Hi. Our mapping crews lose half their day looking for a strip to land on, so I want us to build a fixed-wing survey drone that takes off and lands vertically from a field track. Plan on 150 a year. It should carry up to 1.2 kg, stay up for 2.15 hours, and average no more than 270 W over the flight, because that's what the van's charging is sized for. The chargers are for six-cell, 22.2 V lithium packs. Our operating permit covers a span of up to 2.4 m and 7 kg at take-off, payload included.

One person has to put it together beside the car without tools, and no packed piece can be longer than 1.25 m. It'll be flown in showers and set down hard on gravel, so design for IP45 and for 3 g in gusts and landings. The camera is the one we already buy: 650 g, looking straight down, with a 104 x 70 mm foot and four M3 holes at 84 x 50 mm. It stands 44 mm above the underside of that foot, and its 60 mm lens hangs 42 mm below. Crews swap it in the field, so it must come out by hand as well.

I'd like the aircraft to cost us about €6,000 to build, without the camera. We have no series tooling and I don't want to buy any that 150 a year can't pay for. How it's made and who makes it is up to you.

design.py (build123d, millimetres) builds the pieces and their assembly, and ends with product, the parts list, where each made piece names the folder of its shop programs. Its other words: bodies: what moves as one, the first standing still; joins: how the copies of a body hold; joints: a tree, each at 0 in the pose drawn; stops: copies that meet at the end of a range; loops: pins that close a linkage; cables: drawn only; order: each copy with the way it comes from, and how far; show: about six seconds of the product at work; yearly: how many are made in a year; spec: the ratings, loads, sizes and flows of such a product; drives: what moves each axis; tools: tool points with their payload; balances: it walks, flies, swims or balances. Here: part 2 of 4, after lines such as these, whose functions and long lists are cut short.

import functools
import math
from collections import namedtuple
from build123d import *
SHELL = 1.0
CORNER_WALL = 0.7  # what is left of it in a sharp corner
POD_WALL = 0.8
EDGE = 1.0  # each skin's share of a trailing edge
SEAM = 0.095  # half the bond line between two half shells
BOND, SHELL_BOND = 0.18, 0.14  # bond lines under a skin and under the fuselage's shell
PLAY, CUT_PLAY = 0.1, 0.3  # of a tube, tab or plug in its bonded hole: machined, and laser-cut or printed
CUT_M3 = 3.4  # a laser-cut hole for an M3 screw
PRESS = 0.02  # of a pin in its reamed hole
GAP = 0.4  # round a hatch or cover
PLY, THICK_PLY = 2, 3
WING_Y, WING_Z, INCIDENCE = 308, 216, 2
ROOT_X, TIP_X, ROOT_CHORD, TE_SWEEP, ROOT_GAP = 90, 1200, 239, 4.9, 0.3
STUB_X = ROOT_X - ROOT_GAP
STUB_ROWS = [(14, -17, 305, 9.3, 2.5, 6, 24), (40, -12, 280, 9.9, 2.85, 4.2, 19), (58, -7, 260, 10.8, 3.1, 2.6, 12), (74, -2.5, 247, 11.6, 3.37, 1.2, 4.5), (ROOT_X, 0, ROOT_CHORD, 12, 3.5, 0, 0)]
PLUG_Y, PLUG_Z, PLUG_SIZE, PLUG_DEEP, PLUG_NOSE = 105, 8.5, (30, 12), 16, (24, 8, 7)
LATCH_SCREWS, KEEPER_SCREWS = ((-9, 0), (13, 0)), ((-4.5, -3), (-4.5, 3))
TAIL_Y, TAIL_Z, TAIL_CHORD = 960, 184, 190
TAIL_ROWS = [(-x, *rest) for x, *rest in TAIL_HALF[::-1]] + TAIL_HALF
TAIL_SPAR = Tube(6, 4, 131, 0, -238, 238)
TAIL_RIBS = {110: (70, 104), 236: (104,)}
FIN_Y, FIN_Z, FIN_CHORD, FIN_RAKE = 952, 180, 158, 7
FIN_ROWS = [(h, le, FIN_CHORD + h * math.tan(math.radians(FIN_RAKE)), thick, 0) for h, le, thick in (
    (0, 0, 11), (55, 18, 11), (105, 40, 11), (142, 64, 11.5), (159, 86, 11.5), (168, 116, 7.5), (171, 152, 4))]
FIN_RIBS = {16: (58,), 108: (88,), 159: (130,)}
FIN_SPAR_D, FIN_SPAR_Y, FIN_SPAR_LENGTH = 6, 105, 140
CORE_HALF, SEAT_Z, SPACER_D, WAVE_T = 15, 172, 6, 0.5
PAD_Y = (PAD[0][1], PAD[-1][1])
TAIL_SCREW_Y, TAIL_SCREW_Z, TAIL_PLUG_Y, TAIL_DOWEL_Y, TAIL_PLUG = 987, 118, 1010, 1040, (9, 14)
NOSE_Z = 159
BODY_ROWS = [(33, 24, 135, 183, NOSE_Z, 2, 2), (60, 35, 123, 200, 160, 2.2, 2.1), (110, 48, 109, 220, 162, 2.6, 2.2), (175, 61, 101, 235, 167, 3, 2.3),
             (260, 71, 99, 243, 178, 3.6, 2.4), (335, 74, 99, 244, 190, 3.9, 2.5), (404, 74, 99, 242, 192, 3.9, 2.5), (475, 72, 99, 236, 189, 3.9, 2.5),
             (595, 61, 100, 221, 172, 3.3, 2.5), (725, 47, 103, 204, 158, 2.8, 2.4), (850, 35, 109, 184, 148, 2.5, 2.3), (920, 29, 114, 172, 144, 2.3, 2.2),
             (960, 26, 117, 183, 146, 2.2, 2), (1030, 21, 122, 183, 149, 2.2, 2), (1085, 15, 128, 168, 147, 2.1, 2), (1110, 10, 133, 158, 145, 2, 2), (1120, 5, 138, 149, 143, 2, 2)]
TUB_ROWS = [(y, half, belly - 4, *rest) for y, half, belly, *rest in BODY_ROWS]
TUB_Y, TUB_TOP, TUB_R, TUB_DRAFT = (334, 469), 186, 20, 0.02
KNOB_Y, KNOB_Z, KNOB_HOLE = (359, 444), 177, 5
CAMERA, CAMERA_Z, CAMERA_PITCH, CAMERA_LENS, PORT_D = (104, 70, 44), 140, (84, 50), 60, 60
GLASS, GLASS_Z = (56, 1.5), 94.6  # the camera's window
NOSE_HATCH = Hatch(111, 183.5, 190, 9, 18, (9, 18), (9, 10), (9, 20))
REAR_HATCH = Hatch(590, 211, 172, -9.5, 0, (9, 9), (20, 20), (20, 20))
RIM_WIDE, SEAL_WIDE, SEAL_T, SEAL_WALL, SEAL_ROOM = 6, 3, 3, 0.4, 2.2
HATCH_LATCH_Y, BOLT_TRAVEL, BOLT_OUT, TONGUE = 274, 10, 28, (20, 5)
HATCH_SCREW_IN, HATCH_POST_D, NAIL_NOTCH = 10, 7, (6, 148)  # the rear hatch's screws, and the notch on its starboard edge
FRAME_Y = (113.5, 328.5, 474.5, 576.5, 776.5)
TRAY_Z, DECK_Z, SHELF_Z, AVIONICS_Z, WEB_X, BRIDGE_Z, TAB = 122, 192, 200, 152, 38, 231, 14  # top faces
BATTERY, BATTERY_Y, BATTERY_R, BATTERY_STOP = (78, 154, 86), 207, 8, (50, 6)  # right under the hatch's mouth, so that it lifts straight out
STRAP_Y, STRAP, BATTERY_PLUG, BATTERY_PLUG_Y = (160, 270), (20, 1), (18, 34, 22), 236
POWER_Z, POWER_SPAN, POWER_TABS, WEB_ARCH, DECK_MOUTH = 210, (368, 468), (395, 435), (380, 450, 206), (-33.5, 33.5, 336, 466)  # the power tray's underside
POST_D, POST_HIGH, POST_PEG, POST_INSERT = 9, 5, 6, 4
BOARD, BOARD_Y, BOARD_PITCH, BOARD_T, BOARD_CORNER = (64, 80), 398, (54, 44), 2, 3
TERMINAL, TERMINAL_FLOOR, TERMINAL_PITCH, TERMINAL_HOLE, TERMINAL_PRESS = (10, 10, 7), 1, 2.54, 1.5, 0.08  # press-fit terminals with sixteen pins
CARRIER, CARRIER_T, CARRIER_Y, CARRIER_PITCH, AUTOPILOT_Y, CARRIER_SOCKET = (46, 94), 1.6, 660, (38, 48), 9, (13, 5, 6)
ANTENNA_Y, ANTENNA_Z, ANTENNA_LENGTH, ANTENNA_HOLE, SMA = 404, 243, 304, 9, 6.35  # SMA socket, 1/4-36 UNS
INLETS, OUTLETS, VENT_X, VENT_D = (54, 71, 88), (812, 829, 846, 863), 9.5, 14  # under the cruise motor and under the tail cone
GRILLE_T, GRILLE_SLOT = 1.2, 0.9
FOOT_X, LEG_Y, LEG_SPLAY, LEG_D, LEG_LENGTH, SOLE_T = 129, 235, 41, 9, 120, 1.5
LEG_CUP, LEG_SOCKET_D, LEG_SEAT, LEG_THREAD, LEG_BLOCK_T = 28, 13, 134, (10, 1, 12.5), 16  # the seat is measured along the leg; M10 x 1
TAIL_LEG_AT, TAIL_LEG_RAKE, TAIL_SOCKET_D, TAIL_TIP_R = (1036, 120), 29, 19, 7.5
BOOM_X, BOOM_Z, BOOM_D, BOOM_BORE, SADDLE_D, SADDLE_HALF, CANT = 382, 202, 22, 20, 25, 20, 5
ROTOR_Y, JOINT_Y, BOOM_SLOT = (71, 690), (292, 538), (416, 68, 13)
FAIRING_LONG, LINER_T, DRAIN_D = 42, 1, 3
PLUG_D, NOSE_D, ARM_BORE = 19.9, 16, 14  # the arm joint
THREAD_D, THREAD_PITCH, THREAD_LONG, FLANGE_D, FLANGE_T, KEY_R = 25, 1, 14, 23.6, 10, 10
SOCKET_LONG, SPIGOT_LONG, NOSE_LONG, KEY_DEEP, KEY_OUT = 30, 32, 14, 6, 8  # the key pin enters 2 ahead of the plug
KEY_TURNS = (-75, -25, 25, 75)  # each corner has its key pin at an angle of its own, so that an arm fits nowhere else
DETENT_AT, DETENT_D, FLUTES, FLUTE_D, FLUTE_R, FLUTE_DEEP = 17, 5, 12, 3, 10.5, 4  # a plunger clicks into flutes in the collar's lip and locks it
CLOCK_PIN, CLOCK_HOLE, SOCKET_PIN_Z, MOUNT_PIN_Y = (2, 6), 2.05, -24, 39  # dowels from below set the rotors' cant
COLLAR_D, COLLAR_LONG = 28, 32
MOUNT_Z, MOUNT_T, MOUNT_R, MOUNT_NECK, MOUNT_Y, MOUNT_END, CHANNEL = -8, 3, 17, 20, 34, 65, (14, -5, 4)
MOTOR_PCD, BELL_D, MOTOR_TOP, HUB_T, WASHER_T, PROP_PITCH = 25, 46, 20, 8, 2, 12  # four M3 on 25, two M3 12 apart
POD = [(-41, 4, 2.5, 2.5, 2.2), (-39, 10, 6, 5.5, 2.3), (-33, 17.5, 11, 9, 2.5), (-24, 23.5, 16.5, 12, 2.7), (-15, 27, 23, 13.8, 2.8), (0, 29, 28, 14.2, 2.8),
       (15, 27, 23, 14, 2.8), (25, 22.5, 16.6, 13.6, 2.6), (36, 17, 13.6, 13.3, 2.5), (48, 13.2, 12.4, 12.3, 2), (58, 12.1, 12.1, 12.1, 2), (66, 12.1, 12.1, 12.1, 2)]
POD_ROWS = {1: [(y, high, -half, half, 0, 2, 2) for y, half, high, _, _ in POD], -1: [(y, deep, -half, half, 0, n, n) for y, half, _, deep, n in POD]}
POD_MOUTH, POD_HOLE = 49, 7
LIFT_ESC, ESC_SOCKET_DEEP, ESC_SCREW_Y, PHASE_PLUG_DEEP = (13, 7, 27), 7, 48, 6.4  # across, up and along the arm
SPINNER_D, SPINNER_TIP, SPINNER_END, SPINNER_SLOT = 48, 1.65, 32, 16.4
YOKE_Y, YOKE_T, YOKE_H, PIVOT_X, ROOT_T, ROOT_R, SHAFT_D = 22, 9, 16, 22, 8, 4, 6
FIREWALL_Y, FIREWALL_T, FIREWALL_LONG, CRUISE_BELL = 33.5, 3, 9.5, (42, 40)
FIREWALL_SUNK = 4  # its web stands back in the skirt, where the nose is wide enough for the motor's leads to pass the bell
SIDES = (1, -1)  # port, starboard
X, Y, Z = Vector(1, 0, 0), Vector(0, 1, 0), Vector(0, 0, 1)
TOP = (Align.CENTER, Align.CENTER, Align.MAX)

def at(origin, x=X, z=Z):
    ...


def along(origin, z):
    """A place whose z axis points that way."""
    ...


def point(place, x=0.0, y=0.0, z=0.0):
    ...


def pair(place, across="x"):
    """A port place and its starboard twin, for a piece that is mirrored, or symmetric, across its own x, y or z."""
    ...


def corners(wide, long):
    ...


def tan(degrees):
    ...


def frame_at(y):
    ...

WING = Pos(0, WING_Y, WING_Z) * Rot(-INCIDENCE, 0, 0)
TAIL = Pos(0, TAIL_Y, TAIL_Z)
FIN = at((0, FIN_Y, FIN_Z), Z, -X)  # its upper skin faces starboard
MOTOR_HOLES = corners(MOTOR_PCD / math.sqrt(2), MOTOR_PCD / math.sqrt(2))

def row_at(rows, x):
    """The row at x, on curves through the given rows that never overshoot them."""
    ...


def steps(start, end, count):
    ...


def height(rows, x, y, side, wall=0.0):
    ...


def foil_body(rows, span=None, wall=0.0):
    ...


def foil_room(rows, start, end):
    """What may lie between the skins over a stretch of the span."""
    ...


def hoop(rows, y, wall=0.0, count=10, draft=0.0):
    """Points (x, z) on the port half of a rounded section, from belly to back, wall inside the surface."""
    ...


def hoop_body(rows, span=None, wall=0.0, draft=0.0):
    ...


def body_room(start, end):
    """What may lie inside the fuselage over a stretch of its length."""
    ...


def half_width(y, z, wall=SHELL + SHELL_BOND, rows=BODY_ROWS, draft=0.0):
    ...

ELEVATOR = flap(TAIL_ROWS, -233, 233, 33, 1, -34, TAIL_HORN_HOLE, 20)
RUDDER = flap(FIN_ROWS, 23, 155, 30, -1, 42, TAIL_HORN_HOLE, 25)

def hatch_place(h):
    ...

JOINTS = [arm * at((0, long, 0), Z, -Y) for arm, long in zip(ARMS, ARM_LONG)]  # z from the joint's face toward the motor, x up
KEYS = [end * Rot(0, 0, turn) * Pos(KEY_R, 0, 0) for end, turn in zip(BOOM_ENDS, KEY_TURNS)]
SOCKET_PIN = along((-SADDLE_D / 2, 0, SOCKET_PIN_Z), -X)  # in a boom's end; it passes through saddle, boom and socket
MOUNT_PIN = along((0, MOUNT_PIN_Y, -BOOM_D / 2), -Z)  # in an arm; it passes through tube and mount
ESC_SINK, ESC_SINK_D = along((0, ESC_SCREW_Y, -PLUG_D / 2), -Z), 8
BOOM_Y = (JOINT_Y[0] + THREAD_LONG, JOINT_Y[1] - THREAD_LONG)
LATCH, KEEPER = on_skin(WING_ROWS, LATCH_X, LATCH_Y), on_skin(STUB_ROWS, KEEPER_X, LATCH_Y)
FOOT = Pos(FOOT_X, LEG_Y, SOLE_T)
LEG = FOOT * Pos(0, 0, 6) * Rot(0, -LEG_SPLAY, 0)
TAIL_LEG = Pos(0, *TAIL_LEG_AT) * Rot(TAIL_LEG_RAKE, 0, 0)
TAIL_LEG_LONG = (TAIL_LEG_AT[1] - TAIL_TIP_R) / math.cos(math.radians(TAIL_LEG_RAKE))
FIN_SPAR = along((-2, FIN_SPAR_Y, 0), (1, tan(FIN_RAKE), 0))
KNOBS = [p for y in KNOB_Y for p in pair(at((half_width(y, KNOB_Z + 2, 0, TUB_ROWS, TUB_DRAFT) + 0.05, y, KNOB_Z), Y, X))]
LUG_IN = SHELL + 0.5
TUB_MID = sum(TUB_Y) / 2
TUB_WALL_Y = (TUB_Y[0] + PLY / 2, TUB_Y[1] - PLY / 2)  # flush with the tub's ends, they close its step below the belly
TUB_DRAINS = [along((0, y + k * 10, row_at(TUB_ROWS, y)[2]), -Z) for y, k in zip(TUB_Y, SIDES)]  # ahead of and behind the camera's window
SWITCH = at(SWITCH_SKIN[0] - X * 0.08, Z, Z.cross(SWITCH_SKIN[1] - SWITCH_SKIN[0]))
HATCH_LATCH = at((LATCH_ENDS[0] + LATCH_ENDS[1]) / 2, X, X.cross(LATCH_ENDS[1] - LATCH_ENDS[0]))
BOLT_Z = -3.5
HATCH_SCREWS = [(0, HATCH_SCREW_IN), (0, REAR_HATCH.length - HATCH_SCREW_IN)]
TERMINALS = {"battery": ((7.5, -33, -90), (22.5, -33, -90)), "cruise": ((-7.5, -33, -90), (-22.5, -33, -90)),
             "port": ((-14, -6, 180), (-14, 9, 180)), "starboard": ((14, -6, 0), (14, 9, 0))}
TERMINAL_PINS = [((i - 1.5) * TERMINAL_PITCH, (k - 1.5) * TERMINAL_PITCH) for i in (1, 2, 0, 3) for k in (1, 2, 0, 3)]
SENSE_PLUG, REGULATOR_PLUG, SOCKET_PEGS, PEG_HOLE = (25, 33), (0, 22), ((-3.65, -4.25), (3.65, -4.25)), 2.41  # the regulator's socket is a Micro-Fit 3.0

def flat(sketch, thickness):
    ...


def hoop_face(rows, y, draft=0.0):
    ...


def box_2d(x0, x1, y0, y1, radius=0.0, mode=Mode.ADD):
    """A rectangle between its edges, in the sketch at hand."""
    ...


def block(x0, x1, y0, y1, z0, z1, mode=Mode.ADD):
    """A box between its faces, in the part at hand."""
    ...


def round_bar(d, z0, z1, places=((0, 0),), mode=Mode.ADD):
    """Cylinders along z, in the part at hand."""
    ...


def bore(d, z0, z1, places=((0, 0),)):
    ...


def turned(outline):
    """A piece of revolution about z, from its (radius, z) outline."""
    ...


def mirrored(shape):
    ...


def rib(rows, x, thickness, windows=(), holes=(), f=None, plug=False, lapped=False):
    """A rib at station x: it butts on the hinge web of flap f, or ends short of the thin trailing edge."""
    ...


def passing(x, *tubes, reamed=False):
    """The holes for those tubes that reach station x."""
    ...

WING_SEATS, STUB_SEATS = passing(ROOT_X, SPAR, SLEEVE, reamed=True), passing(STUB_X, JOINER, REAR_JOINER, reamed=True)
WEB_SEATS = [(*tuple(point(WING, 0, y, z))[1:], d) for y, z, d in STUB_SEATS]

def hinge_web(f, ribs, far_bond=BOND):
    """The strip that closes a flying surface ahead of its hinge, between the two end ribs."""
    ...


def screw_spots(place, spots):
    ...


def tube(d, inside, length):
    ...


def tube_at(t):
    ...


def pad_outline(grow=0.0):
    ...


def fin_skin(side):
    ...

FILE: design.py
def make_fin_starboard_skin():
    return fin_skin(1)


def make_fin_port_skin():
    return fin_skin(-1)


def tail_rib(number):
    x = list(TAIL_RIBS)[number - 1]
    return rib(TAIL_ROWS, x, PLY, TAIL_RIBS[x], passing(x, TAIL_SPAR), ELEVATOR if number == 1 else None)


def make_tail_rib_1():
    return tail_rib(1)


def make_tail_rib_2():
    return tail_rib(2)


def fin_rib(number):
    h = list(FIN_RIBS)[number - 1]
    spar = [(FIN_SPAR_Y + (h - FIN_SPAR.position.X) * tan(FIN_RAKE), 0, FIN_SPAR_D + PLAY + CUT_PLAY)] if h < FIN_SPAR_LENGTH else []
    return rib(FIN_ROWS, h, PLY, FIN_RIBS[h], spar, RUDDER if number == 2 else None)


def make_fin_rib_1():
    return fin_rib(1)


def make_fin_rib_2():
    return fin_rib(2)


def make_fin_rib_3():
    return fin_rib(3)


def make_elevator_web():
    return hinge_web(ELEVATOR, (-max(TAIL_RIBS), max(TAIL_RIBS)))


def make_rudder_web():
    return hinge_web(RUDDER, (min(FIN_RIBS), max(FIN_RIBS)))


def make_tail_core():
    """Joins tailplane and fin, and stands on the fuselage's seat"""
    foot, plug_y = SEAT_Z - TAIL_Z, TAIL_PLUG_Y - TAIL_Y
    with BuildPart() as core:
        add(foil_room(TAIL_ROWS, -CORE_HALF, CORE_HALF))
        block(-20, 20, PAD_Y[0] - 5, TAIL_SPAR.y + 8, -20, 20, Mode.INTERSECT)
        for k in SIDES:  # narrower behind the foot
            block(k * 9, k * 20, PAD_Y[1] + 4, TAIL_CHORD, -20, 20, Mode.SUBTRACT)
        extrude(pad_outline().moved(Pos(0, 0, foot)), amount=-foot, dir=Z)
        with BuildSketch(Plane.YZ):
            box_2d(34, 74, -6, 6, 4)
            box_2d(104, 125, -4, 4, 3)
        extrude(amount=20, both=True, mode=Mode.SUBTRACT)
        with Locations((0, plug_y, 0)):
            Box(TAIL_PLUG[0] + CUT_PLAY, TAIL_PLUG[1] + CUT_PLAY, -foot, align=TOP, mode=Mode.SUBTRACT)
        bore(7, 0, 20, [(0, plug_y)])
        bore(5, foot, foot + 10, [(0, TAIL_SCREW_Y - TAIL_Y)])
        bore(4 + CUT_PLAY, foot, foot + 8, [(0, TAIL_DOWEL_Y - TAIL_Y)])
        bore(TAIL_SPAR.d + CUT_PLAY, 0, 2 * TAIL_SPAR.end, [tube_at(TAIL_SPAR)])
        bore(FIN_SPAR_D + CUT_PLAY, 0, 30, [TAIL.inverse() * FIN * FIN_SPAR])
    return core.part


def make_tail_seat():
    """Bonded in the tail cone: the tail's seat, the thumb screw's tube and the tail leg's boss"""
    front, rear = TAIL_Y + PAD_Y[0] - 2, TAIL_Y + PAD_Y[1]
    with BuildPart() as seat:
        block(-30, 30, front, rear, SEAT_Z - 2.5, SEAT_Z)
        for y in (front, TAIL_LEG_AT[0] - 12):
            block(-30, 30, y, y + 2.5, 110, SEAT_Z)
        block(-1, 1, TAIL_SCREW_Y, TAIL_LEG_AT[0] - 11, 110, 142)
        round_bar(16, 8, 27, [TAIL_LEG])
        round_bar(10, SEAT_Z - 9, SEAT_Z, [(0, TAIL_DOWEL_Y)])
        block(-7, 7, TAIL_PLUG_Y - 9, TAIL_PLUG_Y + 9, SEAT_Z - 7, SEAT_Z)
        add(body_room(front - 4, rear + 4), mode=Mode.INTERSECT)
        bore(30, front - 1, front + 3, [at((0, 0, 146), X, Y)])
        round_bar(9, TAIL_SCREW_Z + 2 * WAVE_T, SEAT_Z, [(0, TAIL_SCREW_Y)])
        bore(SPACER_D + CUT_PLAY, TAIL_SCREW_Z, SEAT_Z - 2.5, [(0, TAIL_SCREW_Y)])
        bore(4.5, TAIL_SCREW_Z, SEAT_Z, [(0, TAIL_SCREW_Y)])
        bore(4 + CUT_PLAY, SEAT_Z - 9, SEAT_Z, [(0, TAIL_DOWEL_Y)])
        with Locations((0, TAIL_PLUG_Y, SEAT_Z)):
            Box(TAIL_PLUG[0] + CUT_PLAY, TAIL_PLUG[1] + CUT_PLAY, 8, align=TOP, mode=Mode.SUBTRACT)
        bore(TAIL_SOCKET_D + 0.5, -20, 8, [TAIL_LEG])
        bore(10 + CUT_PLAY, 8, 23, [TAIL_LEG])
    return seat.part


SPACER_LONG = SEAT_Z - 2.5 - TAIL_SCREW_Z - WAVE_T  # a metal tube takes the thumb screw's squeeze up to the seat


def tail_leg_socket_outline():
    r = TAIL_SOCKET_D / 2
    return [(0, -2), (7, -2), (7, -19.5), (7.5, -20), (r - 0.5, -20), (r, -19.5), (r, 7.5), (r - 0.5, 8), (5, 8), (5, 21.5), (4.5, 22), (0, 22)]


def make_tail_leg_socket():
    return turned(tail_leg_socket_outline())


def make_tail_leg():
    end = -TAIL_LEG_LONG
    with BuildPart() as leg:
        with BuildSketch(Plane.XZ):
            with BuildLine():
                Polyline((9, -20), (6.85, -20), (6.85, -3.5), (6.4, -3), (4.5, -3), (4.5, end), (6, end), (6, end + 8), (6.8, end + 8))
                Spline((6.8, end + 8), (7.2, -85), (7.8, -58), (10.2, -38), (9, -20))
            make_face()
        revolve(axis=Axis.Z)
    return leg.part


# ================================================================ Fuselage
def hatch_profile(h, inset=0.0):
    """A hatch's outline from the side, in its own y and z."""
    high, lean = 45, tan(h.lean)
    front = inset * (math.hypot(1, lean) - lean)
    with BuildSketch() as profile:
        Polygon((front - high * lean, high + inset), (front, inset), (h.length - inset, inset), (h.length - inset, high + inset), align=None)
        for k, radius in enumerate(h.radii):
            fillet([v for v in profile.vertices() if abs(v.Y - inset) < 1e-6 and (v.X > h.length / 2) == bool(k)], radius - inset)
    return profile.sketch


def tub_profile(inset=0.0):
    with BuildSketch() as profile:
        box_2d(TUB_Y[0] + inset, TUB_Y[1] - inset, 62, TUB_TOP - inset, TUB_R - inset)
    return profile.sketch


def tail_notch():
    """The saddle in which the tailplane lies, from the side."""
    under = [(TAIL_Y + y, TAIL_Z + height(TAIL_ROWS, 0, y, -1) - 0.8) for y in (12, 30, 57, 90, 125)]
    with BuildSketch() as notch:
        Polygon((TAIL_Y - GAP, TAIL_Z + 12), (TAIL_Y - GAP, TAIL_Z - 4.5), *under, (under[-1][0], TAIL_Z + 12), align=None)
        fillet([v for v in notch.vertices() if v.Y < TAIL_Z and v.X < under[-1][0] - 1], 3.5)
    return notch.sketch


def openings():
    """The hatches' and the payload's openings, from the side."""
    return [hatch_profile(h, -GAP).moved(Pos(h.y, h.z) * Rot(0, 0, h.slope)) for h in (NOSE_HATCH, REAR_HATCH)] + [tub_profile(-GAP)]


def shell_holes(port):
    """Holes of a fuselage half, drawn on the port side: a place outside the shell with z outward, diameter, depth."""
    holes = [(Pos(0, ANTENNA_Y, ANTENNA_Z + 2), ANTENNA_HOLE, 7), (along((0, TAIL_SCREW_Y, TAIL_SCREW_Z - 3), -Z), 9.5, 10),
             (TAIL_LEG * along((0, 0, -10), -Z), TAIL_SOCKET_D + 0.5, 24), (LEG * along((0, 0, LEG_SEAT - 14), -Z), LEG_SOCKET_D + 0.5, 20)]
    holes += [(along((VENT_X, y, row_at(BODY_ROWS, y)[2] - 3), -Z), VENT_D, 18) for y in INLETS + OUTLETS]
    holes += [(WING * spot * Pos(0, 0, 2), 2.5, 6) for spot in screw_spots(KEEPER, KEEPER_SCREWS)]
    return holes + ([] if port else [(pair(SWITCH)[1] * Pos(0, 0, 2), 7.2, 6)])


@functools.cache
def half_shell():
    with BuildPart() as corner:  # the sheet thins where it turns into the stub's underside
        add(hoop_body(BODY_ROWS, (BODY_ROWS[4][0], BODY_ROWS[8][0]), CORNER_WALL))
        add(foil_body(STUB_ROWS, (STUB_ROWS[1][0], STUB_X), CORNER_WALL).moved(WING), mode=Mode.INTERSECT)
        block(0, 100, 0, 1200, 0, WING_Z - 3, Mode.INTERSECT)
    with BuildPart() as shell:
        add(hoop_body(BODY_ROWS))
        block(SEAM, 100, 0, 1200, 0, 300, Mode.INTERSECT)
        add(foil_body(STUB_ROWS, (STUB_ROWS[0][0], STUB_X)).moved(WING))
        add(hoop_body(BODY_ROWS, (BODY_ROWS[0][0] - 1, BODY_ROWS[-1][0] + 0.5), SHELL), mode=Mode.SUBTRACT)
        add(foil_body(STUB_ROWS, (STUB_ROWS[0][0], STUB_X + 1), SHELL).moved(WING), mode=Mode.SUBTRACT)
        add(corner.part, mode=Mode.SUBTRACT)
        with Locations(WING):  # and closes up in the stub's trailing edge
            block(STUB_X - 1.6, STUB_X, ROOT_CHORD - 3, ROOT_CHORD - 0.5, -EDGE, EDGE)
        for profile in (*openings(), tail_notch()):
            extrude(Plane.YZ * profile, amount=80, dir=X, mode=Mode.SUBTRACT)
    return shell.part


def fuselage_half(port):
    with BuildPart() as shell:
        add(half_shell())
        add([Solid.make_cylinder(d / 2, deep).moved(place * Pos(0, 0, -deep)) for place, d, deep in shell_holes(port)], mode=Mode.SUBTRACT)
    return shell.part


def make_port_fuselage():
    return fuselage_half(True)


def make_starboard_fuselage():
    return mirrored(fuselage_half(False))


def grille(rows):
    """Bonded behind the vents and across the belly's seam; its slots stop a 1 mm wire"""
    span, half, inside = (rows[0] - VENT_D / 2 - 2, rows[-1] + VENT_D / 2 + 2), VENT_X + VENT_D / 2 + 2, SHELL + SHELL_BOND
    with BuildPart() as plate:
        add(body_room(*span))
        block(-half, half, 0, 1200, 0, row_at(BODY_ROWS, rows[0])[4] - 10, Mode.INTERSECT)
        add(hoop_body(BODY_ROWS, (span[0] - 1, span[1] + 1), inside + GRILLE_T), mode=Mode.SUBTRACT)
        with BuildSketch(Plane.XY.offset(90)):
            with Locations(*[(k * VENT_X, y) for k in SIDES for y in rows]):
                with GridLocations(2 * GRILLE_SLOT, 1, 8, 1):
                    Rectangle(GRILLE_SLOT, VENT_D)
        extrude(amount=60, mode=Mode.SUBTRACT)
    return plate.part


def make_inlet_grille():
    return grille(INLETS)


def make_outlet_grille():
    return grille(OUTLETS)


def hatch_span(h):
    return h.y - 30, h.y + h.length + 12


def nose_hatch_slots():
    """The latch's slot and the tongue's notch, seen on the hatch's base plane."""
    local = hatch_place(NOSE_HATCH).inverse()
    with BuildSketch() as slots:
        with Locations((0, point(local * HATCH_LATCH, 0, -1).Y)):
            SlotOverall(27, 4, rotation=90)
        box_2d(-(TONGUE[0] + CUT_PLAY) / 2, (TONGUE[0] + CUT_PLAY) / 2, -20, TONGUE_END + CUT_PLAY / 2, 1.6)
    return slots.sketch


TONGUE_END = TONGUE[1] - 32 * tan(NOSE_HATCH.lean)


def hatch(h):
    local = hatch_place(h).inverse()
    with BuildPart() as cover:
        extrude(Plane.YZ * hatch_profile(h), amount=80, both=True)
        add(hoop_body(BODY_ROWS, hatch_span(h)).moved(local), mode=Mode.INTERSECT)
        add(hoop_body(BODY_ROWS, hatch_span(h), SHELL).moved(local), mode=Mode.SUBTRACT)
        if h is NOSE_HATCH:
            extrude(nose_hatch_slots(), amount=50, dir=Z, mode=Mode.SUBTRACT)
        else:
            bore(NAIL_NOTCH[0], 0, 50, [along((0, NAIL_NOTCH[1], 0), -X)])
            bore(CUT_M3, 0, 30, HATCH_SCREWS)
    return cover.part


def make_nose_hatch():
    return hatch(NOSE_HATCH)


def make_rear_hatch():
    return hatch(REAR_HATCH)


def make_hatch_tongue():
    """Bonded under the nose hatch's front edge, it hooks under the fuselage; its nib shows in the hatch's notch."""
    local, span = hatch_place(NOSE_HATCH).inverse(), (NOSE_HATCH.y - 36, NOSE_HATCH.y + 14)
    with BuildPart() as nib:
        with BuildSketch(Plane.XY.offset(15)):
            box_2d(-TONGUE[0] / 2, TONGUE[0] / 2, TONGUE_END - TONGUE[1] + 0.8, TONGUE_END, 1.7)
        extrude(amount=30)
        add(hoop_body(BODY_ROWS, span).moved(local), mode=Mode.INTERSECT)
    with BuildPart() as tongue:
        block(-TONGUE[0] / 2 - 1, TONGUE[0] / 2 + 1, TONGUE_END - TONGUE[1] - 4, TONGUE_END + 12, 15, 45)
        add(hoop_body(BODY_ROWS, span, SHELL + SHELL_BOND).moved(local), mode=Mode.INTERSECT)
        add(nib.part)
        add(hoop_body(BODY_ROWS, span, SHELL + 2).moved(local), mode=Mode.SUBTRACT)
    return tongue.part


def hatch_band(h, start, end, level, inset=0.0):
    """The fuselage's inside at that level over a hatch's base plane, from start to end, less inset at each side."""
    spots = [point(hatch_place(h), 0, v, level) for v in steps(start, end, 6)]
    side = [(half_width(p.Y, p.Z) - inset, v) for p, v in zip(spots, steps(start, end, 6))]
    with BuildSketch() as band:
        with BuildLine():
            for k in SIDES:
                Spline(*[(k * x, v) for x, v in side])
            for x, v in (side[0], side[-1]):
                Line((-x, v), (x, v))
        make_face()
    return band.sketch


def hatch_mouth(h, bars, grow=0.0):
    with BuildSketch() as mouth:
        add(hatch_band(h, bars[0] - grow, h.length - bars[1] + grow, 0, RIM_WIDE + 2 - grow))
        fillet(mouth.vertices(), 2 + grow)
    return mouth.sketch


def hatch_ring(h, lower):
    """The ledge in the fuselage (lower) or the frame in the hatch"""
    with BuildSketch() as ring:
        if lower:
            add(hatch_band(h, -4, h.length + 3, -SEAL_ROOM / 2))
        else:
            add(hatch_band(h, 2, h.length - 3, SEAL_ROOM / 2 + PLY))
            for end, radius, k in zip((0, h.length), h.radii, SIDES):  # clear of the opening's round corners
                p = point(hatch_place(h), 0, end + k * radius, SEAL_ROOM / 2 + PLY)
                wide = half_width(p.Y, p.Z)
                for i in SIDES:
                    with Locations((i * (wide + 0.5), end + k * radius)):
                        add(Face(Wire.make_polygon([(0, 0), (-i * 10, -k * radius), (i * 10, -k * radius)])), mode=Mode.SUBTRACT)
        add(hatch_mouth(h, h.bars if lower else h.walls), mode=Mode.SUBTRACT)
        if h is REAR_HATCH:
            with Locations(*HATCH_SCREWS):
                Circle(((POST_PEG if lower else HATCH_POST_D) + CUT_PLAY) / 2, mode=Mode.SUBTRACT)
    return flat(ring.sketch, PLY)


def hatch_seal(h):
    """A hollow D section with a vent, soft enough for a thumb: about 0.03 N for each mm of its length, 15 N round a hatch"""
    def ring(inset):
        with BuildPart() as section:
            with BuildSketch(Plane.XY.offset(inset)):
                add(hatch_mouth(h, h.bars, SEAL_WIDE - inset))
                add(hatch_mouth(h, h.bars, inset), mode=Mode.SUBTRACT)
            extrude(amount=SEAL_T - 2 * inset)
            fillet(section.faces().sort_by(Axis.Z)[-1].edges(), 1.2 - inset)
        return section.part

    with BuildPart() as seal:
        add(ring(0))
        add(ring(SEAL_WALL), mode=Mode.SUBTRACT)
        bore(0.8, 0, SEAL_WIDE / 2 + 1, [along((0, h.bars[0] + 1, 1.1), -Y)])
    return seal.part


def hatch_post(number):
    """Stands between the rear hatch and the ledge, outside the seal: its screw can't dent the hatch or crush the seal"""
    spot = HATCH_SCREWS[number - 1:number]
    with BuildPart() as post:
        round_bar(HATCH_POST_D, -SEAL_ROOM / 2, 30, spot)
        add(body_room(*hatch_span(REAR_HATCH)).moved(hatch_place(REAR_HATCH).inverse()), mode=Mode.INTERSECT)
        bore(CUT_M3, -SEAL_ROOM, 30, spot)
    return post.part


def make_hatch_post_1():
    return hatch_post(1)


def make_hatch_post_2():
    return hatch_post(2)


def make_nose_ledge():
    return hatch_ring(NOSE_HATCH, True)


def make_nose_hatch_frame():
    return hatch_ring(NOSE_HATCH, False)


def make_nose_seal():
    return hatch_seal(NOSE_HATCH)


def make_rear_ledge():
    return hatch_ring(REAR_HATCH, True)


def make_rear_hatch_frame():
    return hatch_ring(REAR_HATCH, False)


def make_rear_seal():
    return hatch_seal(REAR_HATCH)


# At each end of a hatch an arch stands on the ledge and a wall on the hatch's frame. Rain that passes the seam between them stays
# outside the seal, and runs out at the sides
def arch_place(h, end):
    lean = h.lean + 8 if h.lean and not end else 0  # clear of the tongue
    return hatch_place(h) * Pos(0, (-2.5, h.length + 2)[end], -SEAL_ROOM / 2) * Rot(90 + lean, 0, 0) * Pos(0, PLY / 2 * tan(lean), 0)


def wall_place(h, end):
    return hatch_place(h) * Pos(0, (h.walls[0] - PLY / 2, h.length - h.walls[1] + PLY / 2)[end], SEAL_ROOM / 2 + PLY) * Rot(90, 0, 0)


def arched(h, place):
    """The fuselage's inside above a place's x axis, as narrow as it is at either face of a plate there."""
    room = body_room(*hatch_span(h)).moved(place.inverse())
    front, rear = ((room & Face.make_rect(200, 200, Plane.XY.offset(z))).moved(Pos(0, 0, -z)) for z in (PLY / 2, -PLY / 2))
    with BuildSketch() as outline:
        box_2d(-80, 80, 0, 60)
        add(front, mode=Mode.INTERSECT)
        add(rear, mode=Mode.INTERSECT)
    return outline.sketch


def latch_level(place, z):
    """How high a plate is where it meets a line along the hatch latch."""
    a, b = (point(place.inverse() * HATCH_LATCH, 0, y, z) for y in (0, 1))
    return a.Y - a.Z * (b.Y - a.Y) / (b.Z - a.Z)


def make_nose_arch():
    return flat(arched(NOSE_HATCH, arch_place(NOSE_HATCH, 0)), PLY)


def make_latch_arch():
    place = arch_place(NOSE_HATCH, 1)
    outline = arched(NOSE_HATCH, place)
    with BuildSketch() as arch:
        add(outline)
        with Locations((0, latch_level(place, BOLT_Z))):  # for the latch's bolt
            Circle(1.8, mode=Mode.SUBTRACT)
    return flat(arch.sketch, PLY)


def make_nose_hatch_wall():
    return flat(arched(NOSE_HATCH, wall_place(NOSE_HATCH, 0)), PLY)


def make_latch_wall():
    place = wall_place(NOSE_HATCH, 1)
    outline = arched(NOSE_HATCH, place)
    with BuildSketch() as wall:
        add(outline)
        box_2d(-4 - CUT_PLAY / 2, 4 + CUT_PLAY / 2, latch_level(place, 2 * BOLT_Z) - CUT_PLAY / 2, 60, mode=Mode.SUBTRACT)
    return flat(wall.sketch, PLY)


def make_rear_arch_1():
    return flat(arched(REAR_HATCH, arch_place(REAR_HATCH, 0)), PLY)


def make_rear_arch_2():
    return flat(arched(REAR_HATCH, arch_place(REAR_HATCH, 1)), PLY)


def make_rear_hatch_wall_1():
    return flat(arched(REAR_HATCH, wall_place(REAR_HATCH, 0)), PLY)


def make_rear_hatch_wall_2():
    return flat(arched(REAR_HATCH, wall_place(REAR_HATCH, 1)), PLY)


def mortise(x, y, wide, long):
    """The edges of a laser-cut slot for a tab of that size."""
    return x - (wide + CUT_PLAY) / 2, x + (wide + CUT_PLAY) / 2, y - (long + CUT_PLAY) / 2, y + (long + CUT_PLAY) / 2


def tab_slots(top, thickness, places):
    for x in places:
        box_2d(*mortise(x, top - thickness / 2, TAB, thickness), mode=Mode.SUBTRACT)


def frame(number, windows, shelves, top=300):
    """A fuselage frame with its windows (x0, x1, z0, z1) and the slots for its shelves (top face, thickness, tabs)"""
    y = FRAME_Y[number - 1]
    with BuildSketch() as outline:
        add(hoop_face(BODY_ROWS, y + (-1 if y < 350 else 1) * THICK_PLY / 2))
        box_2d(-90, 90, 0, top, mode=Mode.INTERSECT)
        for window in windows:
            box_2d(*window, 6, Mode.SUBTRACT)
        for shelf in shelves:
            tab_slots(*shelf)
        if number in (2, 3):
            for k in SIDES:
                box_2d(*mortise(k * WEB_X, WEB_TAB + TAB / 2, THICK_PLY, TAB), mode=Mode.SUBTRACT)
    return flat(outline.sketch, THICK_PLY)


TRAY_TABS, DECK_TABS, WEB_TAB = (-16, 16), (-54, 54), 204


def make_frame_1():
    return frame(1, [(-35, 35, 127, 174), (-39, 39, 136, 166)], [(TRAY_Z, THICK_PLY, TRAY_TABS)], 180)


def make_frame_2():
    return frame(2, [(-62, -4, 130, 184), (4, 62, 130, 184), (-30, 30, 192, 230), (-30, 30, 103.5, 116)], [(TRAY_Z, THICK_PLY, TRAY_TABS), (DECK_Z, PLY, DECK_TABS)])


def make_frame_3():
    return frame(3, [(-56, 56, 113, 184), (-30, 30, 203, 224)], [(DECK_Z, PLY, DECK_TABS), (SHELF_Z, PLY, (0,))])


def make_frame_4():
    return frame(4, [(-44, 44, 114, 144), (-46, 46, 158, 192)], [(SHELF_Z, PLY, (0,)), (AVIONICS_Z, PLY, TRAY_TABS)])


def make_frame_5():
    return frame(5, [(-25, 25, 116, 144), (-25, 25, 158, 182)], [(AVIONICS_Z, PLY, TRAY_TABS)])


def shelf(frames, level, thickness, tabs, windows, holes=(), slots=(), wide=None, rows=BODY_ROWS, draft=0.0):
    """A shelf between two frames (y, thickness), as wide as the fuselage's inside or as given"""
    (y0, t0), (y1, t1) = frames
    span = steps(y0 + t0 / 2, y1 - t1 / 2, 6)
    side = [(wide or min(half_width(y, z, rows=rows, draft=draft) for z in (level, level - thickness)), y) for y in span]
    with BuildSketch() as outline:
        with BuildLine():
            for k in SIDES:
                Line((k * wide, span[0]), (k * wide, span[-1])) if wide else Spline(*[(k * x, y) for x, y in side])
            for x, y in (side[0], side[-1]):
                Line((-x, y), (x, y))
        make_face()
        for x in tabs[0]:
            box_2d(x - TAB / 2, x + TAB / 2, y0 - t0 / 2, span[0] + 1)
        for x in tabs[1]:
            box_2d(x - TAB / 2, x + TAB / 2, span[-1] - 1, y1 + t1 / 2)
        for window in windows:
            box_2d(*window, 5, Mode.SUBTRACT)
        for slot in slots:
            box_2d(*slot, mode=Mode.SUBTRACT)
        for x, y, d in holes:
            with Locations((x, y)):
                Circle(d / 2, mode=Mode.SUBTRACT)
    return flat(outline.sketch, thickness)


def between(number):
    return [(y, THICK_PLY) for y in FRAME_Y[number - 1:number + 1]]


STOP_Y = [BATTERY_Y + k * ((BATTERY[1] + THICK_PLY) / 2 + GAP) for k in SIDES]


def make_battery_tray():
    """Its edges are bonded to both shells: the leg block presses on it from below, and it hands the landing's load to the fuselage's sides"""
    edge = BATTERY[0] / 2
    slots = [(k * (edge - 0.5), k * (edge + 2.5), y - STRAP[0] / 2 - 1, y + STRAP[0] / 2 + 1) for k in SIDES for y in STRAP_Y]
    slots += [mortise(x, y, TAB, THICK_PLY) for x in TRAY_TABS for y in STOP_Y]
    slots += [(k * 27, k * 39, LEG_Y - 5.5, LEG_Y + 5.5) for k in SIDES]  # for the ends of the leg sockets
    windows = [(-27, 27, 137, 218), (-29, 29, 252, 278), (-40, 40, 294, 319)]
    return shelf(between(1), TRAY_Z, THICK_PLY, (TRAY_TABS, TRAY_TABS), windows, slots=slots)


def make_battery_stop():
    wide, high = BATTERY_STOP
    with BuildSketch() as outline:  # one stands in the tray at each end of the battery
        box_2d(-wide / 2, wide / 2, 0, high)
        for x in TRAY_TABS:
            box_2d(x - TAB / 2, x + TAB / 2, -THICK_PLY, 1)
    return flat(outline.sketch, THICK_PLY)


WEB_FEET = (354, 461)
BOARD_HOLES = [(x, BOARD_Y + y) for x, y in corners(*BOARD_PITCH)]
CARRIER_HOLES = [(x, CARRIER_Y + AUTOPILOT_Y + y) for x, y in corners(*CARRIER_PITCH)]


def post_holes(places):
    return [(x, y, POST_PEG + CUT_PLAY) for x, y in places]


def make_deck():
    slots = [mortise(k * WEB_X, y, THICK_PLY, TAB) for k in SIDES for y in WEB_FEET]
    pegs = [(*tuple(point(knob, 0, 0, -LUG_IN - 6))[:2], 4 + CUT_PLAY) for knob in KNOBS]
    windows = [DECK_MOUTH, *((k * 46, k * 64, 372, 431) for k in SIDES)]
    return shelf(between(2), DECK_Z, PLY, (DECK_TABS, DECK_TABS), windows, pegs, slots)


def make_power_tray():
    """Bonded between the wing webs; the distribution board and the regulator hang under it"""
    half = WEB_X - THICK_PLY / 2
    with BuildSketch() as outline:
        box_2d(-half, half, *POWER_SPAN)
        for y in POWER_TABS:
            box_2d(-half - THICK_PLY, half + THICK_PLY, y - TAB / 2, y + TAB / 2)
        box_2d(-20, 20, POWER_SPAN[0] + 8, BOARD_Y + BOARD[1] / 2, 5, Mode.SUBTRACT)
        for x, y, d in post_holes(BOARD_HOLES):
            with Locations((x, y)):
                Circle(d / 2, mode=Mode.SUBTRACT)
    return flat(outline.sketch, PLY)


def make_board_post():
    """Bonded in a tray, it holds a threaded insert, so that a screw needs no spanner behind it"""
    with BuildPart() as post:
        round_bar(POST_D, 0, POST_HIGH)
        round_bar(POST_PEG, -PLY, 0)
        bore(CUT_M3, -PLY, POST_HIGH)
        bore(POST_INSERT, POST_HIGH - POST_INSERT, POST_HIGH)
    return post.part


def make_receiver_shelf():
    return shelf(between(3), SHELF_Z, PLY, ((0,), (0,)), [(-16, 16, 482, 502), (-16, 16, 548, 569)], wide=24)


def make_avionics_tray():
    windows = [(-11, 11, 620, 714), (-44, 44, 586, 612), (19, 33, 704, 762), *((k * 27, k * 42, 620, 696) for k in SIDES)]
    return shelf(between(4), AVIONICS_Z, PLY, (TRAY_TABS, TRAY_TABS), windows, post_holes(CARRIER_HOLES))


def make_wing_web():
    """One of two side plates that hand the joiners' load to the frames"""
    y0, y1 = FRAME_Y[1] + THICK_PLY / 2, FRAME_Y[2] - THICK_PLY / 2
    with BuildSketch() as outline:
        Polygon((y0, DECK_Z), (y1, DECK_Z), (y1, 223), (ANTENNA_Y + 20, BRIDGE_Z + 1), (y0 + 20, BRIDGE_Z + 4), (y0, BRIDGE_Z), align=None)
        box_2d(ANTENNA_Y - 10 - CUT_PLAY, ANTENNA_Y + 10 + CUT_PLAY, BRIDGE_Z - PLY, 240, mode=Mode.SUBTRACT)
        box_2d(y0 - THICK_PLY, y1 + THICK_PLY, WEB_TAB, WEB_TAB + TAB)
        for y in WEB_FEET:
            box_2d(y - TAB / 2, y + TAB / 2, DECK_Z - PLY, DECK_Z + 1)
        box_2d(*WEB_ARCH[:2], DECK_Z - 10, WEB_ARCH[2], 8, Mode.SUBTRACT)  # the wing's leads pass under it
        for y in POWER_TABS:
            box_2d(*mortise(y, POWER_Z + PLY / 2, TAB, PLY), mode=Mode.SUBTRACT)
        for y, z, d in WEB_SEATS:
            with Locations((y, z)):
                Circle(d / 2, mode=Mode.SUBTRACT)
    return flat(outline.sketch, THICK_PLY)


def make_antenna_bridge():
    with BuildSketch() as outline:
        Rectangle(2 * WEB_X + THICK_PLY, 20)
        Circle((SMA + CUT_PLAY) / 2, mode=Mode.SUBTRACT)
    return flat(outline.sketch, PLY)


def make_stub_rib():
    return rib(STUB_ROWS, STUB_X - THICK_PLY / 2, THICK_PLY, (), STUB_SEATS, plug=True)


LEG_SEATS = [frame_at(LEG_Y).inverse() * leg * along((0, 0, LEG_SEAT), -Z) for leg in pair(LEG)]  # in the leg block; z down the leg

def leg_block_outline():
    top = TRAY_Z - THICK_PLY
    with BuildSketch() as outline:
        add(hoop_face(BODY_ROWS, LEG_Y - LEG_BLOCK_T / 2))
        box_2d(-50, 50, 0, top, mode=Mode.INTERSECT)
        for seat, k in zip(LEG_SEATS, SIDES):  # a flat for each socket's shoulder
            with Locations(Pos(seat.position) * Rot(0, 0, k * LEG_SPLAY)):
                box_2d(-20, 20, -20, 0, mode=Mode.SUBTRACT)
        box_2d(-21, 21, top - 15, top - 2.5, 4.5, Mode.SUBTRACT)
    return outline.sketch


def make_leg_block():
    """A beam between belly and battery tray, in which the two legs' moments meet and cancel"""
    with BuildPart() as beam:
        extrude(leg_block_outline(), amount=LEG_BLOCK_T / 2, both=True)
        bore(LEG_THREAD[0], -20, 1, LEG_SEATS)
    return beam.part


TOMMY_D, TOMMY_Z, RELIEF = 3, LEG_LENGTH + 4 - LEG_SEAT, (8.6, 2)


def leg_socket_outline():
    """z = 0 is the shoulder."""
    r, cup, floor, (d, _, long) = LEG_SOCKET_D / 2, (LEG_D + PLAY) / 2, LEG_LENGTH - LEG_SEAT, LEG_THREAD
    mouth, (neck, wide) = floor - LEG_CUP, RELIEF
    return [(0, floor), (cup, floor), (cup, mouth + 0.4), (cup + 0.4, mouth), (r - 0.5, mouth), (r, mouth + 0.5), (r, 0),
            (neck / 2, 0), (neck / 2, wide), (d / 2, wide), (d / 2, long - 0.8), (d / 2 - 0.8, long), (0, long)]


def make_leg_socket():
    """Holds three diameters of the leg. Tightened by a tommy bar, it unscrews with a broken leg"""
    with BuildPart() as socket:
        add(turned(leg_socket_outline()))
        bore(TOMMY_D, -LEG_SOCKET_D, LEG_SOCKET_D, [along((0, 0, TOMMY_Z), Y)])
    return socket.part


def make_foot():
    with BuildPart() as foot:
        for z, long, wide in ((0, 14, 7.5), (2.5, 14, 7.5), (5.5, 8, 6)):
            with BuildSketch(Plane.XY.offset(z)):
                Ellipse(wide, long)
        loft(ruled=True)
        round_bar(LEG_D + 3, -1.5, 9, [FOOT.inverse() * LEG])
        bore(LEG_D + CUT_PLAY, 0, 12, [FOOT.inverse() * LEG])
    return foot.part


def make_sole():
    with BuildSketch() as outline:
        Ellipse(7, 13.5)
    return flat(outline.sketch, SOLE_T)


# ---------------------------------------------------------------- Payload compartment
TUB_SPAN = (TUB_Y[0] - 12, TUB_Y[1] + 12)


def make_payload_tub():
    with BuildPart() as tub:
        extrude(Plane.YZ * tub_profile(), amount=90, both=True)
        add(hoop_body(TUB_ROWS, TUB_SPAN, 0, TUB_DRAFT), mode=Mode.INTERSECT)
        add(hoop_body(TUB_ROWS, TUB_SPAN, SHELL, TUB_DRAFT), mode=Mode.SUBTRACT)
        bore(KNOB_HOLE, -4, 3, KNOBS)
        with Locations(*TUB_DRAINS):
            block(-GRILLE_SLOT / 2, GRILLE_SLOT / 2, -4, 4, -4, 3, Mode.SUBTRACT)
        bore(PORT_D, 80, 110, [(0, TUB_MID)])  # the camera looks down through it
    return tub.part


def make_window_bezel():
    """Bonded in the tub's port, it holds the camera's window"""
    mid, (glass_d, glass_t) = [(0, TUB_MID)], GLASS
    with BuildPart() as bezel:
        round_bar(PORT_D + 6, GLASS_Z - 1.2, GLASS_Z + 6, mid)
        add(hoop_body(TUB_ROWS, TUB_SPAN, -SHELL_BOND, TUB_DRAFT), mode=Mode.SUBTRACT)
        round_bar(PORT_D - CUT_PLAY, GLASS_Z - 1.2, GLASS_Z + glass_t + 1, mid)
        bore(glass_d - 3, GLASS_Z - 2, GLASS_Z, mid)
        bore(glass_d + CUT_PLAY, GLASS_Z, GLASS_Z + 6, mid)
    return bezel.part


def tub_wall(y):
    with BuildSketch() as outline:
        add(hoop_face(TUB_ROWS, y + (-1 if y < TUB_MID else 1) * PLY / 2, TUB_DRAFT))
        box_2d(-90, 90, 0, TUB_TOP - TUB_R, mode=Mode.INTERSECT)
        box_2d(-50, 50, 110, CAMERA_Z - 9, 6, Mode.SUBTRACT)
        box_2d(-58, 58, CAMERA_Z + 8, 200, 8, Mode.SUBTRACT)
        tab_slots(CAMERA_Z, THICK_PLY, CAMERA_TABS)
    return flat(outline.sketch, PLY)


CAMERA_TABS = (-40, 40)
CAMERA_HOLES = [(x, TUB_MID + y) for x, y in corners(*CAMERA_PITCH)]


def make_tub_front_wall():
    return tub_wall(TUB_WALL_Y[0])


def make_tub_rear_wall():
    return tub_wall(TUB_WALL_Y[1])


def make_camera_tray():
    windows = [(-44, 44, TUB_MID + k * 38, TUB_MID + k * 56) for k in SIDES]
    holes = [(0, TUB_MID, CAMERA_LENS + 2)] + [(x, y, CUT_M3) for x, y in CAMERA_HOLES]
    return shelf([(y, PLY) for y in TUB_WALL_Y], CAMERA_Z, THICK_PLY, (CAMERA_TABS, CAMERA_TABS), windows, holes, wide=56)


def make_payload_lug():
    """Hangs under the deck and takes a knob's thread; z points out along the knob, y up"""
    high = DECK_Z - PLY - KNOB_Z
    with BuildPart() as lug:
        with BuildSketch():
            Circle(6)
            Polygon((-6, 0), (6, 0), (9, high), (-9, high), align=None)
        extrude(amount=-11)
        round_bar(4, high, high + PLY, [along((0, 0, -6), Y)])
        bore(5, -11, 0)
    return lug.part


# ================================================================ Arms and lift drives
def boom_socket_outline():
    r, t, p = NOSE_D / 2, THREAD_D / 2, PLUG_D / 2
    return [(r, -SOCKET_LONG), (p - 0.5, -SOCKET_LONG), (p, -SOCKET_LONG + 0.5), (p, -THREAD_LONG), (t - 0.8, -THREAD_LONG), (t, -THREAD_LONG + 0.8),
            (t, -0.8), (t - 0.8, 0), (r + 0.5, 0), (r, -0.5)]


KEY_HOLES = [Rot(0, 0, turn) * Pos(KEY_R, 0, 0) for turn in KEY_TURNS]


def make_boom_socket():
    """Bonded in the boom; z runs from the joint's face toward the motor"""
    with BuildPart() as socket:
        add(turned(boom_socket_outline()))
        bore(2 - PRESS, -KEY_DEEP, 0, KEY_HOLES)  # the key pin goes into its corner's hole
        bore(CLOCK_HOLE, -CLOCK_PIN[1], 0, [SOCKET_PIN])
    return socket.part


def arm_spigot_outline():
    r, n, f, p = ARM_BORE / 2, (NOSE_D - 0.06) / 2, FLANGE_D / 2, PLUG_D / 2
    return [(r, -NOSE_LONG), (n - 0.4, -NOSE_LONG), (n, -NOSE_LONG + 0.4), (n, 0), (f, 0), (f, FLANGE_T), (p, FLANGE_T), (p, SPIGOT_LONG - 0.5), (p - 0.5, SPIGOT_LONG), (r, SPIGOT_LONG)]


def key_hole(number):
    """Where its corner's key pin meets a spigot; the hole's angle holds the cant too."""
    return JOINTS[number - 1].inverse() * KEYS[number - 1]


def arm_spigot(number):
    with BuildPart() as spigot:  # bonded in the arm
        add(turned(arm_spigot_outline()))
        bore(2 + PLAY, 0, KEY_OUT + 0.5, [key_hole(number)])
        bore(DETENT_D - PRESS, 0, 12, [along((0, 0, DETENT_AT), X)])
    return spigot.part


def make_arm_spigot_1():
    return arm_spigot(1)


def make_arm_spigot_2():
    return arm_spigot(2)


def make_arm_spigot_3():
    return arm_spigot(3)


def make_arm_spigot_4():
    return arm_spigot(4)


def collar_outline():
    r, t, lip, end = COLLAR_D / 2, THREAD_D / 2, BOOM_D / 2 + 0.2, COLLAR_LONG - THREAD_LONG
    return [(t + 0.3, -THREAD_LONG), (r - 0.5, -THREAD_LONG), (r, -THREAD_LONG + 0.5), (r, end - 1), (r - 1, end), (lip, end), (lip, FLANGE_T),
            (t + 0.2, FLANGE_T), (t + 0.2, -2), (t, -2), (t, -THREAD_LONG + 0.3)]


def make_collar():
    end = COLLAR_LONG - THREAD_LONG
    with BuildPart() as collar:
        add(turned(collar_outline()))
        with PolarLocations(FLUTE_R, FLUTES):
            bore(FLUTE_D, end - FLUTE_DEEP, end)
    return collar.part


NECK_Y, MOUNT_BORE, M3_CLEAR = MOUNT_Y - 5, 10, 3.2


def mount_outline():
    with BuildSketch() as outline:
        Circle(MOUNT_R)
        box_2d(-MOUNT_NECK / 2, MOUNT_NECK / 2, 0, MOUNT_Y)
        fillet([v for v in outline.vertices() if 1 < v.Y < MOUNT_R], 8)
    return outline.sketch


def make_motor_mount():
    """A plate under the motor and a plug in the arm, whose channel guides and cools the speed controller"""
    wide, floor, top = CHANNEL
    with BuildPart() as mount:
        round_bar(PLUG_D, MOUNT_Y, MOUNT_END, [along((0, 0, 0), Y)])
        block(-12, 12, 0, MOUNT_END, top, 12, Mode.SUBTRACT)
        block(-MOUNT_NECK / 2, MOUNT_NECK / 2, NECK_Y, MOUNT_Y, MOUNT_Z - MOUNT_T, top)
        block(-wide / 2, wide / 2, 0, MOUNT_END, floor, 12, Mode.SUBTRACT)
        extrude(mount_outline().moved(Pos(0, 0, MOUNT_Z)), amount=MOUNT_T, dir=-Z)
        bore(M3_CLEAR, -12, 0, MOTOR_HOLES)
        bore(MOUNT_BORE, -12, 0)
        bore(CLOCK_HOLE, -CLOCK_PIN[1], 0, [MOUNT_PIN])
        with Locations(ESC_SINK):
            CounterSinkHole(M3_CLEAR / 2, ESC_SINK_D / 2, 6, 90)
    return mount.part


POD_HOLES = [*MOTOR_HOLES, (ESC_SCREW_Y, 0)]


def pod_shell(side):
    """Half a pod, lying with x out of its seam."""
    with BuildPart() as shell:
        add(hoop_body(POD_ROWS[side]))
        block(SEAM, 40, -50, 80, -40, 40, Mode.INTERSECT)
        add(hoop_body(POD_ROWS[side], (POD[0][0] + 1.1, POD[-1][0] + 1), POD_WALL), mode=Mode.SUBTRACT)
        if side > 0:
            bore(POD_MOUTH, 0, 40, [along((0, 0, 0), X)])
        else:  # the motor's and the controller's screws pass through them; they drain the pod too
            bore(POD_HOLE, 0, 40, [along((0, y, z), X) for y, z in POD_HOLES])
    return shell.part


def make_pod_top():
    return pod_shell(1)


def make_pod_bottom():
    return pod_shell(-1)


PROP_HOLES = [(k * PROP_PITCH / 2, 0) for k in SIDES]


def make_prop_washer():
    with BuildSketch() as outline:
        Circle(10.5)
        with Locations(*PROP_HOLES):
            Circle(CUT_M3 / 2, mode=Mode.SUBTRACT)
        Circle(2.2, mode=Mode.SUBTRACT)
    return flat(outline.sketch, WASHER_T)


# ================================================================ Cruise drive
FIREWALL_R = [round(min(math.hypot(x, z - NOSE_Z) for x, z in hoop(BODY_ROWS, y, SHELL + 0.1)), 1) for y in (FIREWALL_Y, FIREWALL_Y + FIREWALL_LONG)]
FIREWALL_SEAT = FIREWALL_SUNK + FIREWALL_T
AIR_D, AIR_HOLES = 9, [(16, 0), (0, 16), (-16, 0), (0, -16)]


def firewall_outline():
    (front, rear), skirt = FIREWALL_R, 1.2
    foot = front + (rear - front) * FIREWALL_SEAT / FIREWALL_LONG - skirt
    return [(MOUNT_BORE / 2, FIREWALL_SUNK), (front - skirt, FIREWALL_SUNK), (front - skirt, 0), (front, 0),
            (rear, FIREWALL_LONG), (rear - skirt, FIREWALL_LONG), (foot, FIREWALL_SEAT), (MOUNT_BORE / 2, FIREWALL_SEAT)]


def make_firewall():
    """A cup whose skirt is bonded in the nose; the thrust wedges it tighter"""
    with BuildPart() as wall:
        add(turned(firewall_outline()))
        bore(M3_CLEAR, FIREWALL_SUNK, FIREWALL_SEAT, MOTOR_HOLES)
        bore(AIR_D, FIREWALL_SUNK, FIREWALL_SEAT, AIR_HOLES)
    return wall.part


def make_nose_grille():
    """Bonded on the firewall's front, it keeps a 1 mm wire out of the air holes; the motor's screws pass through it"""
    with BuildSketch() as plate:
        Circle(FIREWALL_R[0] - 1.5)
        Circle(MOUNT_BORE / 2, mode=Mode.SUBTRACT)
        with Locations(*MOTOR_HOLES):
            Circle(3.5, mode=Mode.SUBTRACT)
        with Locations(*AIR_HOLES):
            with GridLocations(2 * GRILLE_SLOT, 1, 5, 1):
                Rectangle(GRILLE_SLOT, AIR_D - 1, mode=Mode.SUBTRACT)
    return flat(plate.sketch, GRILLE_T)


def yoke_outline():
    with BuildSketch() as outline:
        SlotCenterToCenter(2 * PIVOT_X, YOKE_T)
    return outline.sketch


# A wave washer beside each blade's root lets spin and airstream move the blade, but not its weight: stopped, it stays folded and clear of the ground
FORK_X, FORK_GAP, PIVOT_SINK, PIVOT_SHANK = PIVOT_X - ROOT_R - 0.2, ROOT_T + WAVE_T + 0.2, 6.8, 12.3


def make_yoke():
    with BuildPart() as yoke:
        extrude(yoke_outline(), amount=YOKE_H / 2, both=True)
        for k in SIDES:
            block(k * FORK_X, k * 30, -6, 6, -FORK_GAP / 2, FORK_GAP / 2, Mode.SUBTRACT)
        pivots = [(k * PIVOT_X, 0) for k in SIDES]
        bore(3, -YOKE_H / 2, YOKE_H / 2, pivots)  # M3 in the lower ears
        with Locations(*[(x, y, YOKE_H / 2) for x, y in pivots]):
            CounterSinkHole(1.55, PIVOT_SINK / 2, 5, 90)
        bore(3, 0, YOKE_H / 2)  # M3 set screw on the shaft's flat
        bore(SHAFT_D, -6, 6, [along((0, 0, 0), Y)])
    return yoke.part


SPINNER_SEAT = YOKE_Y - YOKE_T / 2
SPINNER_NOSE = [(3.2, SPINNER_TIP), (14.6, 14), (SPINNER_D / 2, SPINNER_END - 3)]  # one arc
SPINNER_ROOM = [(14, SPINNER_SEAT), (22.5, SPINNER_END - 2), (22.5, SPINNER_END)]


def make_spinner():
    with BuildPart() as spinner:
        with BuildSketch(Plane.XZ):
            with BuildLine():
                ThreePointArc(*SPINNER_NOSE)
                Polyline(SPINNER_NOSE[-1], (SPINNER_D / 2, SPINNER_END), *SPINNER_ROOM[::-1], (1.6, SPINNER_SEAT), (1.6, SPINNER_TIP), SPINNER_NOSE[0])
            make_face()
        revolve(axis=Axis.Z)
        block(-30, 30, -SPINNER_SLOT / 2, SPINNER_SLOT / 2, SPINNER_SEAT, SPINNER_END, Mode.SUBTRACT)
    return spinner.part


def make_distribution_board():
    with BuildPart() as board:
        with BuildSketch():
            RectangleRounded(*BOARD, BOARD_CORNER)
            with Locations(*corners(*BOARD_PITCH)):
                Circle(M3_CLEAR / 2, mode=Mode.SUBTRACT)
            with Locations(*[(x, y) for poles in TERMINALS.values() for x, y, _ in poles]):
                with Locations(*TERMINAL_PINS):
                    Circle(TERMINAL_HOLE / 2, mode=Mode.SUBTRACT)
            with Locations(REGULATOR_PLUG), Locations(*SOCKET_PEGS):
                Circle(PEG_HOLE / 2, mode=Mode.SUBTRACT)
        extrude(amount=BOARD_T)
    return board.part


# ================================================================ Bought: fasteners
def screw(d, length, head_d, head_high, round_by, key):
    with BuildPart() as piece:
        round_bar(head_d, 0, head_high)
        fillet(piece.edges().sort_by(Axis.Z)[-1], round_by)
        round_bar(d, -length, 0)
        with BuildSketch(Plane.XY.offset(head_high)):
            RegularPolygon(key / 2, 6, major_radius=False)
        extrude(amount=-head_high / 2, mode=Mode.SUBTRACT)
    return piece.part


def button_screw(length):
    return screw(3, length, 5.7, 1.65, 1.4, 2)


def countersunk_screw(length):
    return turned([(0, 0), (3.36, 0), (1.5, -1.86), (1.5, -length), (0, -length)])


def hex_nut(flats, d, high):
    with BuildPart() as nut:
        with BuildSketch():
            RegularPolygon(flats / 2, 6, major_radius=False)
            Circle(d / 2, mode=Mode.SUBTRACT)
        extrude(amount=high)
    return nut.part


def pin(d, z0, z1, inside=0):
    with BuildPart() as piece:
        round_bar(d, z0, z1)
        if inside:
            bore(inside, z0, z1)
    return piece.part


def thumb_screw(length, head_d, head_high, d=4):
    with BuildPart() as piece:
        add(turned([(0, -length), (d / 2, -length), (d / 2, 0), (3.5, 0), (3.5, 2.5), (head_d / 2, 3), (head_d / 2, head_high - 0.6), (head_d / 2 - 0.6, head_high), (0, head_high)]))
        with PolarLocations(head_d / 2 + 0.15, 18):
            bore(0.9, 2.5, head_high)
    return piece.part


# ================================================================ Bought: tubes and plugs
def make_boom():
    slot_y, slot_long, slot_wide = BOOM_SLOT
    with BuildPart() as boom:
        add(tube(BOOM_D, BOOM_BORE, BOOM_Y[1] - BOOM_Y[0]))
        with BuildSketch(Plane.YZ):  # the leads' way in
            with Locations((0, slot_y - BOOM_Y[0])):
                SlotOverall(slot_long, slot_wide, rotation=90)
        extrude(amount=BOOM_D, mode=Mode.SUBTRACT)
        bore(DRAIN_D, 0, BOOM_D, [along((0, 0, slot_y - BOOM_Y[0]), -X)])
        bore(CLOCK_HOLE, 0, BOOM_D, [along((0, 0, y + k * SOCKET_PIN_Z - BOOM_Y[0]), -X) for y, k in zip(JOINT_Y, (-1, 1))])
    return boom.part


def arm_tube(long):
    with BuildPart() as arm:
        add(pin(BOOM_D, FLANGE_T, long - MOUNT_Y, BOOM_BORE))
        bore(DETENT_D + PLAY / 2, 0, BOOM_D, [along((0, 0, DETENT_AT), X)])  # the plunger's body clocks the spigot
        bore(CLOCK_HOLE, 0, BOOM_D, [along((0, 0, long - MOUNT_PIN_Y), -X)])
        bore(POD_HOLE, 0, BOOM_D, [along((0, 0, long - ESC_SCREW_Y), -X)])
    return arm.part


def make_detent():
    """Its body ends under the tube's outside; only the ball, which has 1 of stroke, stands in the collar's way."""
    top = BOOM_D / 2 - 0.2
    with BuildPart() as plunger:
        round_bar(DETENT_D, top - 6, top)
        with Locations((0, 0, top - 0.4)):
            Sphere(1.4)
    return plunger.part


def case(size, radius=2.0, z=0.0):
    """A round-cornered case that stands on z."""
    with BuildPart() as piece:
        with BuildSketch(Plane.XY.offset(z)):
            RectangleRounded(size[0], size[1], radius)
        extrude(amount=size[2])
    return piece.part


def keyed(nose, play):
    with BuildPart() as piece:
        with BuildSketch() as outline:
            Rectangle(nose[0] + 2 * play, nose[1] + 2 * play)
            chamfer(outline.vertices().group_by(Axis.Y)[-1], 1.5)
        extrude(amount=-nose[2] - play)
        if not play:
            chamfer(piece.faces().sort_by(Axis.Z)[0].edges(), 0.5)
    return piece.part


def male(body, nose):
    """A plug: its body stands on z = 0, and its keyed nose points down."""
    with BuildPart() as piece:
        add(body)
        add(keyed(nose, 0))
    return piece.part


def female(body, nose):
    """A socket: its body hangs under z = 0."""
    with BuildPart() as piece:
        add(body)
        add(keyed(nose, PLAY), mode=Mode.SUBTRACT)
    return piece.part


ARM_NOSE, TAIL_NOSE, BATTERY_NOSE, ESC_NOSE = (9, 7, 6), (6, 10, 5), (12, 28, 14), (9, 4, 4)
TAIL_SOCKET_DEEP, ARM_SOCKET_DEEP, BATTERY_SOCKET_DEEP = 8, 14, 18


def make_wing_plug():
    return male(case((*PLUG_SIZE, PLUG_DEEP)), PLUG_NOSE)
